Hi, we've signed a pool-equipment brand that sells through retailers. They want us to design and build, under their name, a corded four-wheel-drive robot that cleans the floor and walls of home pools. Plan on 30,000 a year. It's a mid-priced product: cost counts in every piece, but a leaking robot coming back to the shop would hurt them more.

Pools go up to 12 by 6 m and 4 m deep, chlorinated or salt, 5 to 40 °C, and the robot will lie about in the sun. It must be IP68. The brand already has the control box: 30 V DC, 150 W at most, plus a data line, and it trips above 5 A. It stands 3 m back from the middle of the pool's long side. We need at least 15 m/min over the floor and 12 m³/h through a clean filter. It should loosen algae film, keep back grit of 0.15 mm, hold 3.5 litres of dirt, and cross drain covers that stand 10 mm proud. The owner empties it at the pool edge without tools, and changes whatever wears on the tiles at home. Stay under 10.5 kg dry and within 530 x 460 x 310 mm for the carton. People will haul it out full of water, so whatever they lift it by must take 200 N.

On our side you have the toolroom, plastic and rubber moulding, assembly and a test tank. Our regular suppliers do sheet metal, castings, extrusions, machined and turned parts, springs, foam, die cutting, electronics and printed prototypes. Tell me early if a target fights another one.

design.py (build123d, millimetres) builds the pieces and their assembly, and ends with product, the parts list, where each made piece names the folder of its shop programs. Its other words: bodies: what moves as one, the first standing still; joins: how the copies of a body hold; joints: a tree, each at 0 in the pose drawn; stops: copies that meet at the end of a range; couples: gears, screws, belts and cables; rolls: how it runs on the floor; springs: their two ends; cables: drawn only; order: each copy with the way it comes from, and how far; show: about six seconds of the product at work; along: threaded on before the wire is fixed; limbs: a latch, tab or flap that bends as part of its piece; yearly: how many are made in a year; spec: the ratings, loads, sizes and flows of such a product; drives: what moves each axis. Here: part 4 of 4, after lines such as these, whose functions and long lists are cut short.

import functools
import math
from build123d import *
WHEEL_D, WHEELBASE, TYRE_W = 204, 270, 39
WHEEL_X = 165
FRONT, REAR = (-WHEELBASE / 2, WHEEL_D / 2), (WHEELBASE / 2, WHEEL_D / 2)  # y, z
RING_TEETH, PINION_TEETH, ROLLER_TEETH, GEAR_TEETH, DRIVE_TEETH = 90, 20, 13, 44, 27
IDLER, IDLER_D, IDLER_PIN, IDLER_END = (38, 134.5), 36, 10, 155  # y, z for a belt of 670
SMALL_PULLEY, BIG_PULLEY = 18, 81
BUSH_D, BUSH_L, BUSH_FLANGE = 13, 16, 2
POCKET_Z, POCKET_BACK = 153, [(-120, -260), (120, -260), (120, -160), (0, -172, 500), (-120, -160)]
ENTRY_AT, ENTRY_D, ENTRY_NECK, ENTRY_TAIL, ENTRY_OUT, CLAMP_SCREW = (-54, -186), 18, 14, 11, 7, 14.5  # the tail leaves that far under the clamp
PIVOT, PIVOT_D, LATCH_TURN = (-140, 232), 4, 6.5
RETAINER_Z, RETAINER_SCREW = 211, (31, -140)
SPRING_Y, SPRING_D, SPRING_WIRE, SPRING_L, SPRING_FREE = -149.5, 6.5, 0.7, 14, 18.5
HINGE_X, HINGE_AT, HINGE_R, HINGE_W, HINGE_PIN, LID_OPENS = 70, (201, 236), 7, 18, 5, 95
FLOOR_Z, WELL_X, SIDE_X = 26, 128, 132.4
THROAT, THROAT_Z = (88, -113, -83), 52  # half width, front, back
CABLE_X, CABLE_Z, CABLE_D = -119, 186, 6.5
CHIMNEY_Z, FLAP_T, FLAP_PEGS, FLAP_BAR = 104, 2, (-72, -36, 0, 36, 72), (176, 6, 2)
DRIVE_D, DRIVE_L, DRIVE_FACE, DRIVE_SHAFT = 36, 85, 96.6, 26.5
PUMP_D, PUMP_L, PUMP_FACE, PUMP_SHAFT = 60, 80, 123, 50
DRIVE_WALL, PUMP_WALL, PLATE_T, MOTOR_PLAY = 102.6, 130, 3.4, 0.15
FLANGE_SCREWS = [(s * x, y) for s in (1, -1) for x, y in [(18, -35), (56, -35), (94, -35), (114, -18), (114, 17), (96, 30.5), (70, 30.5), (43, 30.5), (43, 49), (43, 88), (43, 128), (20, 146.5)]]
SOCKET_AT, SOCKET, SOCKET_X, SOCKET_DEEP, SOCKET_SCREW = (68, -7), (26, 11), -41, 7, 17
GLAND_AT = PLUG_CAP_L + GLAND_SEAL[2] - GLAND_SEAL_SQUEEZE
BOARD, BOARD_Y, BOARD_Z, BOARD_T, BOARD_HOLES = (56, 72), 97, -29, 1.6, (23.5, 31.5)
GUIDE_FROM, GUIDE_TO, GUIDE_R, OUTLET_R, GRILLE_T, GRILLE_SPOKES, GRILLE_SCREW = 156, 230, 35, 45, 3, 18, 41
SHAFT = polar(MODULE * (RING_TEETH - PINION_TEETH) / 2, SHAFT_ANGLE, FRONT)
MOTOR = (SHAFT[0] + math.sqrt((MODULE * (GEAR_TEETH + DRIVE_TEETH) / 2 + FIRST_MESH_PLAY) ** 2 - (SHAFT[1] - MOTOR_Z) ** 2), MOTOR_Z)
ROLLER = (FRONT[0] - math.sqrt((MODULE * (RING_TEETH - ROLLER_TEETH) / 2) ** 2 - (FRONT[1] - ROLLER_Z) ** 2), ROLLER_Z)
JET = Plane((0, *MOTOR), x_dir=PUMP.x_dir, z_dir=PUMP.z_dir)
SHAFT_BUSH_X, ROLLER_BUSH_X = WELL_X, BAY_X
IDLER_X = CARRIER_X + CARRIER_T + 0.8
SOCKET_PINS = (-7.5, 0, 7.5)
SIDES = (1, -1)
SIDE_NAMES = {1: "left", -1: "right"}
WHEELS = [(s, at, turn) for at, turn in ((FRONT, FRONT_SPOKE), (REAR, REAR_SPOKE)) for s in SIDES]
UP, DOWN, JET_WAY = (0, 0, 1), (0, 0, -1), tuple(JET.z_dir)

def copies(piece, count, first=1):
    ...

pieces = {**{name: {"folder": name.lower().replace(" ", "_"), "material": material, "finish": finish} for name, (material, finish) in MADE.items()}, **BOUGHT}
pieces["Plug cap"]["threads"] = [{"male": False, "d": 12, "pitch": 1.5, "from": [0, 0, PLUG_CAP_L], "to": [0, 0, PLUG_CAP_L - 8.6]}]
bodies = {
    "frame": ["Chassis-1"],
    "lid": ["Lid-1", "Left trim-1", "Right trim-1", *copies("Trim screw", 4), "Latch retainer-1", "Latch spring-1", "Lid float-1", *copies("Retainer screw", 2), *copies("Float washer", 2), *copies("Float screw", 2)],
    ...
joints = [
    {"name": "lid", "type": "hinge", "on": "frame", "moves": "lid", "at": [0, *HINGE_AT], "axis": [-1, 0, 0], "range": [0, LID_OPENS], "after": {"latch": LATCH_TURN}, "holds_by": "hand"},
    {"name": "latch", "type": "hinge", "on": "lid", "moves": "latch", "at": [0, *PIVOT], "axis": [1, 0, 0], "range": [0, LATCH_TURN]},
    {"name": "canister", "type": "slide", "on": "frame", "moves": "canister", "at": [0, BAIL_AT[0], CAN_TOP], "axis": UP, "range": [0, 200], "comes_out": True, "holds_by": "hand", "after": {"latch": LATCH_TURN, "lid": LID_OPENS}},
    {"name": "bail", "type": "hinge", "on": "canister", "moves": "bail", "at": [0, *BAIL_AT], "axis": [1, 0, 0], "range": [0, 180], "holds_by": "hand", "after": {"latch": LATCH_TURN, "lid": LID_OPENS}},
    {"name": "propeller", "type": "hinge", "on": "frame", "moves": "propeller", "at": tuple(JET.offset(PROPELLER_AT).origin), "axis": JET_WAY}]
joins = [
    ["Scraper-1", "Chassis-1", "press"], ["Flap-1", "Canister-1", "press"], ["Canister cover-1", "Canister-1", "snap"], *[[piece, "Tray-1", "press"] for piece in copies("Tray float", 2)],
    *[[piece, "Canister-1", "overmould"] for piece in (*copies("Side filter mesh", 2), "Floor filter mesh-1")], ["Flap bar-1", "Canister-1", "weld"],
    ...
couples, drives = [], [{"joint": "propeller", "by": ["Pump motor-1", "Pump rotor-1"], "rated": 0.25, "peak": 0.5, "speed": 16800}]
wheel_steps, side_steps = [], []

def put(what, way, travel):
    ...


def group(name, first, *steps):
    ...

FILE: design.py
for n, s in enumerate(SIDES, 1):
    side, out, inward = SIDE_NAMES[s], [s, 0, 0], [-s, 0, 0]
    for end, at, w in (("rear", REAR, n + 2), ("front", FRONT, n)):
        name, rim = f"{side} {end} wheel", f"{end.title()} wheel-{n}"
        inner, outer = copies("Bearing inner ring", 2, 2 * w - 1), copies("Bearing outer ring", 2, 2 * w - 1)
        extra = [f"Wheel pulley-{n}", *copies("Pulley screw", 3, 3 * n - 2)] if end == "rear" else []
        bodies[name] = [rim, f"Tyre-{w}", f"Hub cap-{w}", *outer, *extra]
        joints.append({"name": name, "type": "hinge", "on": "frame", "moves": name, "at": [s * (WHEEL_X + TYRE_W / 2), *at], "axis": [1, 0, 0]})
        joins += [[piece, rim, "press"] for piece in (f"Tyre-{w}", *outer)] + [[f"Hub cap-{w}", rim, "snap"]]  # the tyre is stretched over the rim's lugs
        steps = [put(f"Tyre-{w}", out, 45), put([inner[0], outer[0]], inward, 15), put(f"Bearing spacer-{w}", out, 35), put([inner[1], outer[1]], out, 25)]
        if extra:  # the belt goes on with the rear wheel, the pinion is slid into its loop, and the idler is then set
            wheel_steps += [put(f"Idler carrier-{n}", out, 20), put(copies("Carrier screw", 2, 2 * n - 1), out, 25), put(f"Idler-{n}", out, 20), put(f"Idler washer-{n}", out, 15),
                            put(f"Idler screw-{n}", out, 25), group(f"{side} belt", extra[0], put(f"Belt-{n}", out, 25))]
            steps += [put(f"@{side} belt", inward, 15), put(extra[1:], inward, 35)]
        else:
            wheel_steps += [put(f"Pulley pinion-{n}", out, 50), put(f"Clip-{n + 2}", UP, 15), put(f"Shaft bridge-{n}", out, 50), put(copies("Bridge screw", 2, 2 * n - 1), out, 60)]
        wheel_steps += [group(name, rim, *steps), put("@" + name, out, 50), put(f"Wheel washer-{w}", out, 20), put(f"Wheel screw-{w}", out, 30), put(f"Hub cap-{w}", out, 20)]
    bodies[f"{side} transmission"] = [f"Transmission shaft-{n}", f"Transmission gear-{n}", f"Pulley pinion-{n}", f"Clip-{n}", f"Clip-{n + 2}"]
    bodies[f"{side} roller"] = [f"Roller shaft-{n}", f"Roller core-{n}", *copies("Roller end", 2, 2 * n - 1), f"Brush mat-{n}", f"Roller pinion-{n}", f"Clip-{n + 4}", f"Clip-{n + 6}"]
    bodies[f"{side} motor"] = [f"Gearmotor shaft-{n}", f"Drive gear-{n}"]
    bodies[f"{side} idler"] = [f"Idler-{n}"]
    joints += [{"name": f"{side} {what}", "type": "hinge", "on": "frame", "moves": f"{side} {what}", "at": [s * x, *at], "axis": [1, 0, 0]}
               for what, x, at in (("transmission", SHAFT_BUSH_X + BUSH_L / 2, SHAFT), ("roller", ROLLER_BUSH_X + BUSH_L / 2, ROLLER), ("motor", DRIVE_FACE, MOTOR), ("idler", IDLER_X + 5, IDLER))]
    joins += [[f"Brush mat-{n}", f"Roller core-{n}", "snap"], [f"Hinge pin-{n}", f"Hinge bracket-{n}", "press"], *[[end, f"Roller core-{n}", "weld"] for end in copies("Roller end", 2, 2 * n - 1)],
              [f"Roller core-{n}", f"Roller shaft-{n}", "press"], [f"Drive gear-{n}", f"Gearmotor shaft-{n}", "press"]]  # a flat turns each of these two, and a clip or the wall shuts it in
    couples += [  # the ratios count from the front wheel, though it is the motor that drives the train
        {"follows": f"{side} transmission", "drive": f"{side} front wheel", "ratio": RING_TEETH / PINION_TEETH, "between": [f"Pulley pinion-{n}", f"Front wheel-{n}"]},
        {"follows": f"{side} motor", "drive": f"{side} transmission", "ratio": -GEAR_TEETH / DRIVE_TEETH, "between": [f"Drive gear-{n}", f"Transmission gear-{n}"]},
        {"follows": f"{side} rear wheel", "drive": f"{side} transmission", "ratio": SMALL_PULLEY / BIG_PULLEY, "between": [f"Wheel pulley-{n}", f"Pulley pinion-{n}"], "belt": f"Belt-{n}"},
        {"follows": f"{side} idler", "drive": f"{side} transmission", "between": [f"Idler-{n}", f"Pulley pinion-{n}"], "belt": f"Belt-{n}", "crossed": True},
        {"follows": f"{side} roller", "drive": f"{side} front wheel", "ratio": RING_TEETH / ROLLER_TEETH, "between": [f"Roller pinion-{n}", f"Front wheel-{n}"]}]
    # 0.55 N m at 205 rpm, through 44:27 and 90:20 at 80 %; the peak is the bridge's current limit
    drives.append({"joint": f"{side} front wheel", "by": [f"Gearmotor-{n}", f"Gearmotor shaft-{n}"], "rated": 3, "peak": 6, "speed": 168})
    side_steps += [
        {"put": [f"Transmission gear-{n}"], "path": [[0, -8, 0], [0, 0, 210]]}, put(f"Transmission shaft-{n}", out, 90), put(f"Clip-{n}", UP, 170),
        group(f"{side} brush", f"Roller core-{n}", put(f"Roller end-{2 * n - 1}", inward, 10), put(f"Roller end-{2 * n}", out, 10)),
        {"put": [f"@{side} brush"], "path": [[1.1 * s, 0, 0], [0, -100, 0]]},
        group(f"{side} roller shaft", f"Roller shaft-{n}", put(f"Roller pinion-{n}", out, 25), put(f"Clip-{n + 6}", UP, 15)),
        put(f"@{side} roller shaft", out, 180), put(f"Clip-{n + 4}", DOWN, 50), {"put": [f"Brush mat-{n}"], "in_place": "wound"}]

LEFT, RIGHT, AHEAD, BACK = (1, 0, 0), (-1, 0, 0), (0, -1, 0), (0, 1, 0)
order = [
    group("base", "Motor base-1", put("Control board-1", UP, 50), put(copies("Board screw", 4), UP, 50), put("Gasket-1", UP, 50)),
    group("pump", ["Pump motor-1", "Pump rotor-1"], put("Pump plate-1", JET_WAY, 55), put(copies("Pump screw", 4), JET_WAY, 15)),
    *[group(f"{SIDE_NAMES[s]} drive", [f"Gearmotor-{n}", f"Gearmotor shaft-{n}"], put(f"Drive plate-{n}", (s, 0, 0), 30), put(copies("Drive screw", 4, 4 * n - 3), (s, 0, 0), 15)) for n, s in enumerate(SIDES, 1)],
    group("motor block", "Motor housing-1",
          *[put(f"Lip seal-{2 * k + j}", way, 15) for k, way in enumerate((LEFT, RIGHT, JET_WAY)) for j in (1, 2)],
          {"put": ["@pump"], "path": [[(PUMP_WALL - PUMP_FACE - PUMP_SHAFT - 3) * w for w in JET_WAY], [0, 0, -110]]},
          *[{"put": [f"@{SIDE_NAMES[s]} drive"], "path": [[s * (DRIVE_WALL - DRIVE_FACE - DRIVE_SHAFT - 1), 0, 0], [0, 0, -60]]} for s in SIDES],
          put("Socket-1", RIGHT, 25), put("@base", DOWN, 80), put(copies("Flange screw", len(FLANGE_SCREWS)), UP, 20), put("Drive gear-1", LEFT, 15), put("Drive gear-2", RIGHT, 15),
          put("Flow guide-1", JET_WAY, 50), put(copies("Guide screw", 2), JET_WAY, 110), put("Propeller-1", JET_WAY, 95), put("Propeller screw-1", JET_WAY, 80),
          put("Cap seal-1", RIGHT, 20), put("Plug-1", RIGHT, 20), put("Plug cap-1", RIGHT, 25), put(copies("Cap screw", 2), RIGHT, 45), put("Gland seal-1", RIGHT, 15), put("Gland-1", RIGHT, 15)),
    group("tray", "Tray-1", put("@motor block", UP, 140), put(copies("Block screw", 4), UP, 25), put(copies("Tray float", 2), UP, 130)),
    group("body", "Body-1", put("Grip-1", UP, 45), put(copies("Grip screw", 2), DOWN, 25),
          put(copies("Hinge bracket", 2), UP, 80), put(copies("Hinge screw", 4), UP, 25)),
    group("canister", "Canister-1", put([*copies("Side filter mesh", 2), "Floor filter mesh-1"], UP, 165),  # the meshes come with it, as the mould's inserts
          put("Flap-1", UP, 125), put("Flap bar-1", UP, 125), put("Collar seal-1", DOWN, 160), put("Canister cover-1", UP, 35), put("Bail-1", UP, 20), put("Bail pin-1", LEFT, 15), put("Bail pin-2", RIGHT, 15)),
    group("anchor", "Cable anchor-1", put("Cable clamp-1", AHEAD, 25)),
    group("lid", "Lid-1", put(["Left trim-1", "Right trim-1"], UP, 20), put(copies("Trim screw", 4), DOWN, 30), put("Latch button-1", DOWN, 70), put("Latch spring-1", DOWN, 50),
          put("Latch retainer-1", DOWN, 60), put(copies("Retainer screw", 2), DOWN, 40), put("Lid float-1", DOWN, 80), put(copies("Float washer", 2), DOWN, 30), put(copies("Float screw", 2), DOWN, 40)),
    {"put": ["Chassis-1"]}, put("Scraper-1", DOWN, 15), put("Centre support-1", DOWN, 100), put(copies("Support screw", 2), DOWN, 100),
    *[step for n, way in ((1, LEFT), (2, RIGHT)) for step in (put([f"Shaft bush-{n}", f"Shaft bush-{n + 2}", f"Stub axle-{n}", f"Stub axle-{n + 2}"], way, 30),
                                                              put(copies("Axle screw", 3, 3 * n - 2) + copies("Axle screw", 3, 3 * n + 4), way, 30))],
    put("@tray", DOWN, 200), put(copies("Tray screw", 4), DOWN, 20), *side_steps, *wheel_steps,
    put("@anchor", UP, 25), put(copies("Clamp screw", 2), UP, 30), put("@body", UP, 220), put(copies("Body screw", 4), UP, 40), put("Outlet grille-1", JET_WAY, 25), put(copies("Grille screw", 2), JET_WAY, 20),
    put("@canister", UP, 200), put("@lid", UP, 80), put("Hinge pin-1", LEFT, 35), put("Hinge pin-2", RIGHT, 35)]  # the lid is lowered with its button pressed

# Supply: one rail of 30 V DC, 5 A at most, from the control box (a cabinet of its own, left out with the free length of the floating cable), whose three cores (plus, minus, data)
#   run unbroken through anchor and gland to plug and socket, then to J1, a fuse and a surge diode. The box trips above 5 A; its stop key cuts that rail, and so all three motors.
# Left and right gearmotor, 30 V 0.7 A: H-bridges U2 and U3, which report their current and limit it to 1.4 A, plugs J2 and J3, a red and a black core each.
#   A current at the limit for a second means a blocked wheel: the controller backs the robot off.
# Pump motor, 30 V 3 A: low-side switch Q1 with a freewheel diode and a shunt, plug J4, a red and a black core. It is chopped at 6 A, which gives its peak torque
#   at the start and takes 2.2 A from the rail. The controller reads all three currents, and slows the pump while the drives would take the rail above 5 A.
# 5 V (U4, 20 mA) feeds the gate driver U7 and U5; 3.3 V (U5, 8 mA) feeds the controller U1, the shunt amplifier U8 and the accelerometer U6.
POWER_PITCH, MOTOR_PITCH, CORES = 3.96, 2.5, {-1: "red rubber", 1: "black rubber", 0: "white rubber"}
PLUGS = {"J1": (-20.5, 12), "J2": (7, 31), "J3": (-7, 31), "J4": (20.5, 12)}  # on the board, from its middle; y counts forward


def in_block(x, y, z):
    return [x, y + MOTOR[0], z + MOTOR[1]]


def on_plug(name, x=0.0, y=0.0):
    return in_block(PLUGS[name][0] + x, BOARD_Y - PLUGS[name][1] + y, BOARD_Z + BOARD_T)


def lead(d, finish, *through):
    return {"d": d, "finish": finish, "through": [["frame", list(at), list(way)] for at, way in through]}


socket_y, socket_z = MOTOR[0] + SOCKET_AT[0], MOTOR[1] + SOCKET_AT[1]
cables = [
    # from the anchor through two open notches, over the shelf's rear edge, and in a loop that lets the tray be lowered and the plug be pulled
    lead(CABLE_D, "light grey rubber", ((ENTRY_AT[0], ENTRY_AT[1] + ENTRY_D / 2 + 3, POCKET_Z - ENTRY_OUT), BACK), ((-76, -153, 146), RIGHT), ((CABLE_X + 21, -157, 146), (-1, -0.25, 0)),
         ((CABLE_X, -160, CABLE_Z - 20), UP), ((CABLE_X, -140, CABLE_Z), BACK), ((CABLE_X, 140, CABLE_Z), BACK), ((CABLE_X, 174, CABLE_Z - 34), DOWN), ((CABLE_X, 174, socket_z + 34), DOWN),
         ((CABLE_X, 140, socket_z), AHEAD), ((CABLE_X, socket_y + 22, socket_z), AHEAD), ((SOCKET_X - GLAND_AT - 22, socket_y, socket_z), LEFT), ((SOCKET_X - 18, socket_y, socket_z), LEFT)),
    # each lead in the block has a loop under the pump motor, so that it is plugged in with the base held 80 clear
    *[lead(2, CORES[core], ((SOCKET_X + 13, socket_y + SOCKET_PINS[1 + k], socket_z), LEFT), (in_block(-13 - 2.3 * k, 88, -7), BACK), (in_block(4 - 2.3 * k, 112, -3), BACK),
           (in_block(-8, 126 - 2.3 * k, 0), RIGHT), (in_block(-21 + 2.3 * k, 110, -2), AHEAD), (on_plug("J1", y=k * POWER_PITCH), DOWN)) for k, core in ((-1, -1), (0, 1), (1, 0))],
    *[lead(1.6, CORES[k], (on_plug(plug, x=s * k * MOTOR_PITCH / 2), UP), (in_block(s * 9, 84, k - 12), BACK), (in_block(s * 18, 108, k - 12), (s, 0, 0)), (in_block(s * 28.3, 94, k - 12), AHEAD),
           (in_block(s * 28.3, 58, k - 12), AHEAD), (in_block(s * (20 + k), 36, -14), (-s * 0.5, -1, 0)),
           (in_block(s * 4, 14, 6 * k), AHEAD), (in_block(s * (DRIVE_FACE - DRIVE_L), 2, 6 * k), (s, 0, 0))) for plug, s in (("J2", 1), ("J3", -1)) for k in (-1, 1)],
    *[lead(2, CORES[k], (on_plug("J4", y=k * POWER_PITCH / 2), UP), (in_block(11, 108, -7 + 1.3 * k), BACK), (in_block(20, 120, 2 + 1.3 * k), LEFT), (in_block(28.3, 108, 2 + 1.3 * k), AHEAD),
           (in_block(28.3, 64, -3 + 1.3 * k), AHEAD), (in_block(24, 42, -4 + 1.3 * k), (-0.5, -1, 0)),
           (in_block(10, 27, 8 + 6 * k), (-0.5, -0.3, 0.8)), (tuple(JET.from_local_coords((6, -6 * k, PUMP_FACE - PUMP_L))), JET_WAY)) for k in (-1, 1)]]

product = {
    "name": "Four-wheel-drive underwater pool cleaning robot",
    "yearly": 30000,
    "pieces": pieces,
    "bodies": bodies,
    "joins": joins,
    "joints": joints,
    "stops": [{"joint": "lid", "at": LID_OPENS, "between": ["Lid-1", "Hinge bracket-1"]}, {"joint": "lid", "at": 0, "between": ["Lid-1", "Body-1"]},
              *[{"joint": "latch", "at": at, "between": ["Latch button-1", "Latch retainer-1"]} for at in (0, LATCH_TURN)], {"joint": "canister", "at": 0, "between": ["Canister-1", "Chassis-1"]},
              *[{"joint": "bail", "at": at, "between": ["Bail-1", "Canister cover-1"]} for at in (0, 180)]],
    "couples": couples,
    "drives": drives,
    "rolls": {"along": [0, -1, 0], "wheels": [[f"{SIDE_NAMES[s]} {'front' if at is FRONT else 'rear'} wheel", f"Tyre-{k}"] for k, (s, at, _) in enumerate(WHEELS, 1)]},
    "limbs": [{"name": "flap", "of": "Flap-1", "box": [[-95, -40, -1], [95, -4.4, 3]], "at": [0, THROAT[2] - 4.6, CHIMNEY_Z + FLAP_T / 2], "axis": [-1, 0, 0], "range": [0, 70]}],
    "springs": [{"copy": "Latch spring-1", "from": ["lid", [0, SPRING_Y, RETAINER_Z]], "to": ["latch", [0, SPRING_Y, RETAINER_Z + SPRING_L]]}],
    "cables": cables,
    "order": order,
    "show": [{"move": {"roll": 400, "propeller": 3600, "flap": 70}, "seconds": 2, "steady": True}, {"move": {"roll": 0, "propeller": 5400}, "seconds": 1.3, "steady": True},
             {"move": {"latch": LATCH_TURN, "flap": 0}, "seconds": 0.3}, {"move": {"lid": LID_OPENS}, "seconds": 1}, {"move": {"bail": 90}, "seconds": 0.3}, {"move": {"canister": 200}, "seconds": 0.8},
             {"move": {"canister": 0}, "seconds": 0.6}, {"move": {"bail": 0}, "seconds": 0.3}, {"move": {"lid": 0}, "seconds": 0.7}, {"move": {"latch": 0}, "seconds": 0.2}],
    "spec": {"size": [410, 480, 275], "grams": 9500, "volts": 30, "watts": 150, "ip": 68, "depth_m": 4, "use": "outdoor, wet", "celsius": [5, 40], "rpm": 2800,
             "flows": [{"of": "water", "bar": 0.1, "in": [0, -104, FLOOR_Z + 8], "out": tuple(JET.from_local_coords((0, 22, GUIDE_TO - 20))), "open": {"flap": 70}, "bore": 8}],
             "loads": [{"on": "Grip-1", "newtons": 200, "way": [0, -1, 0]}]}}
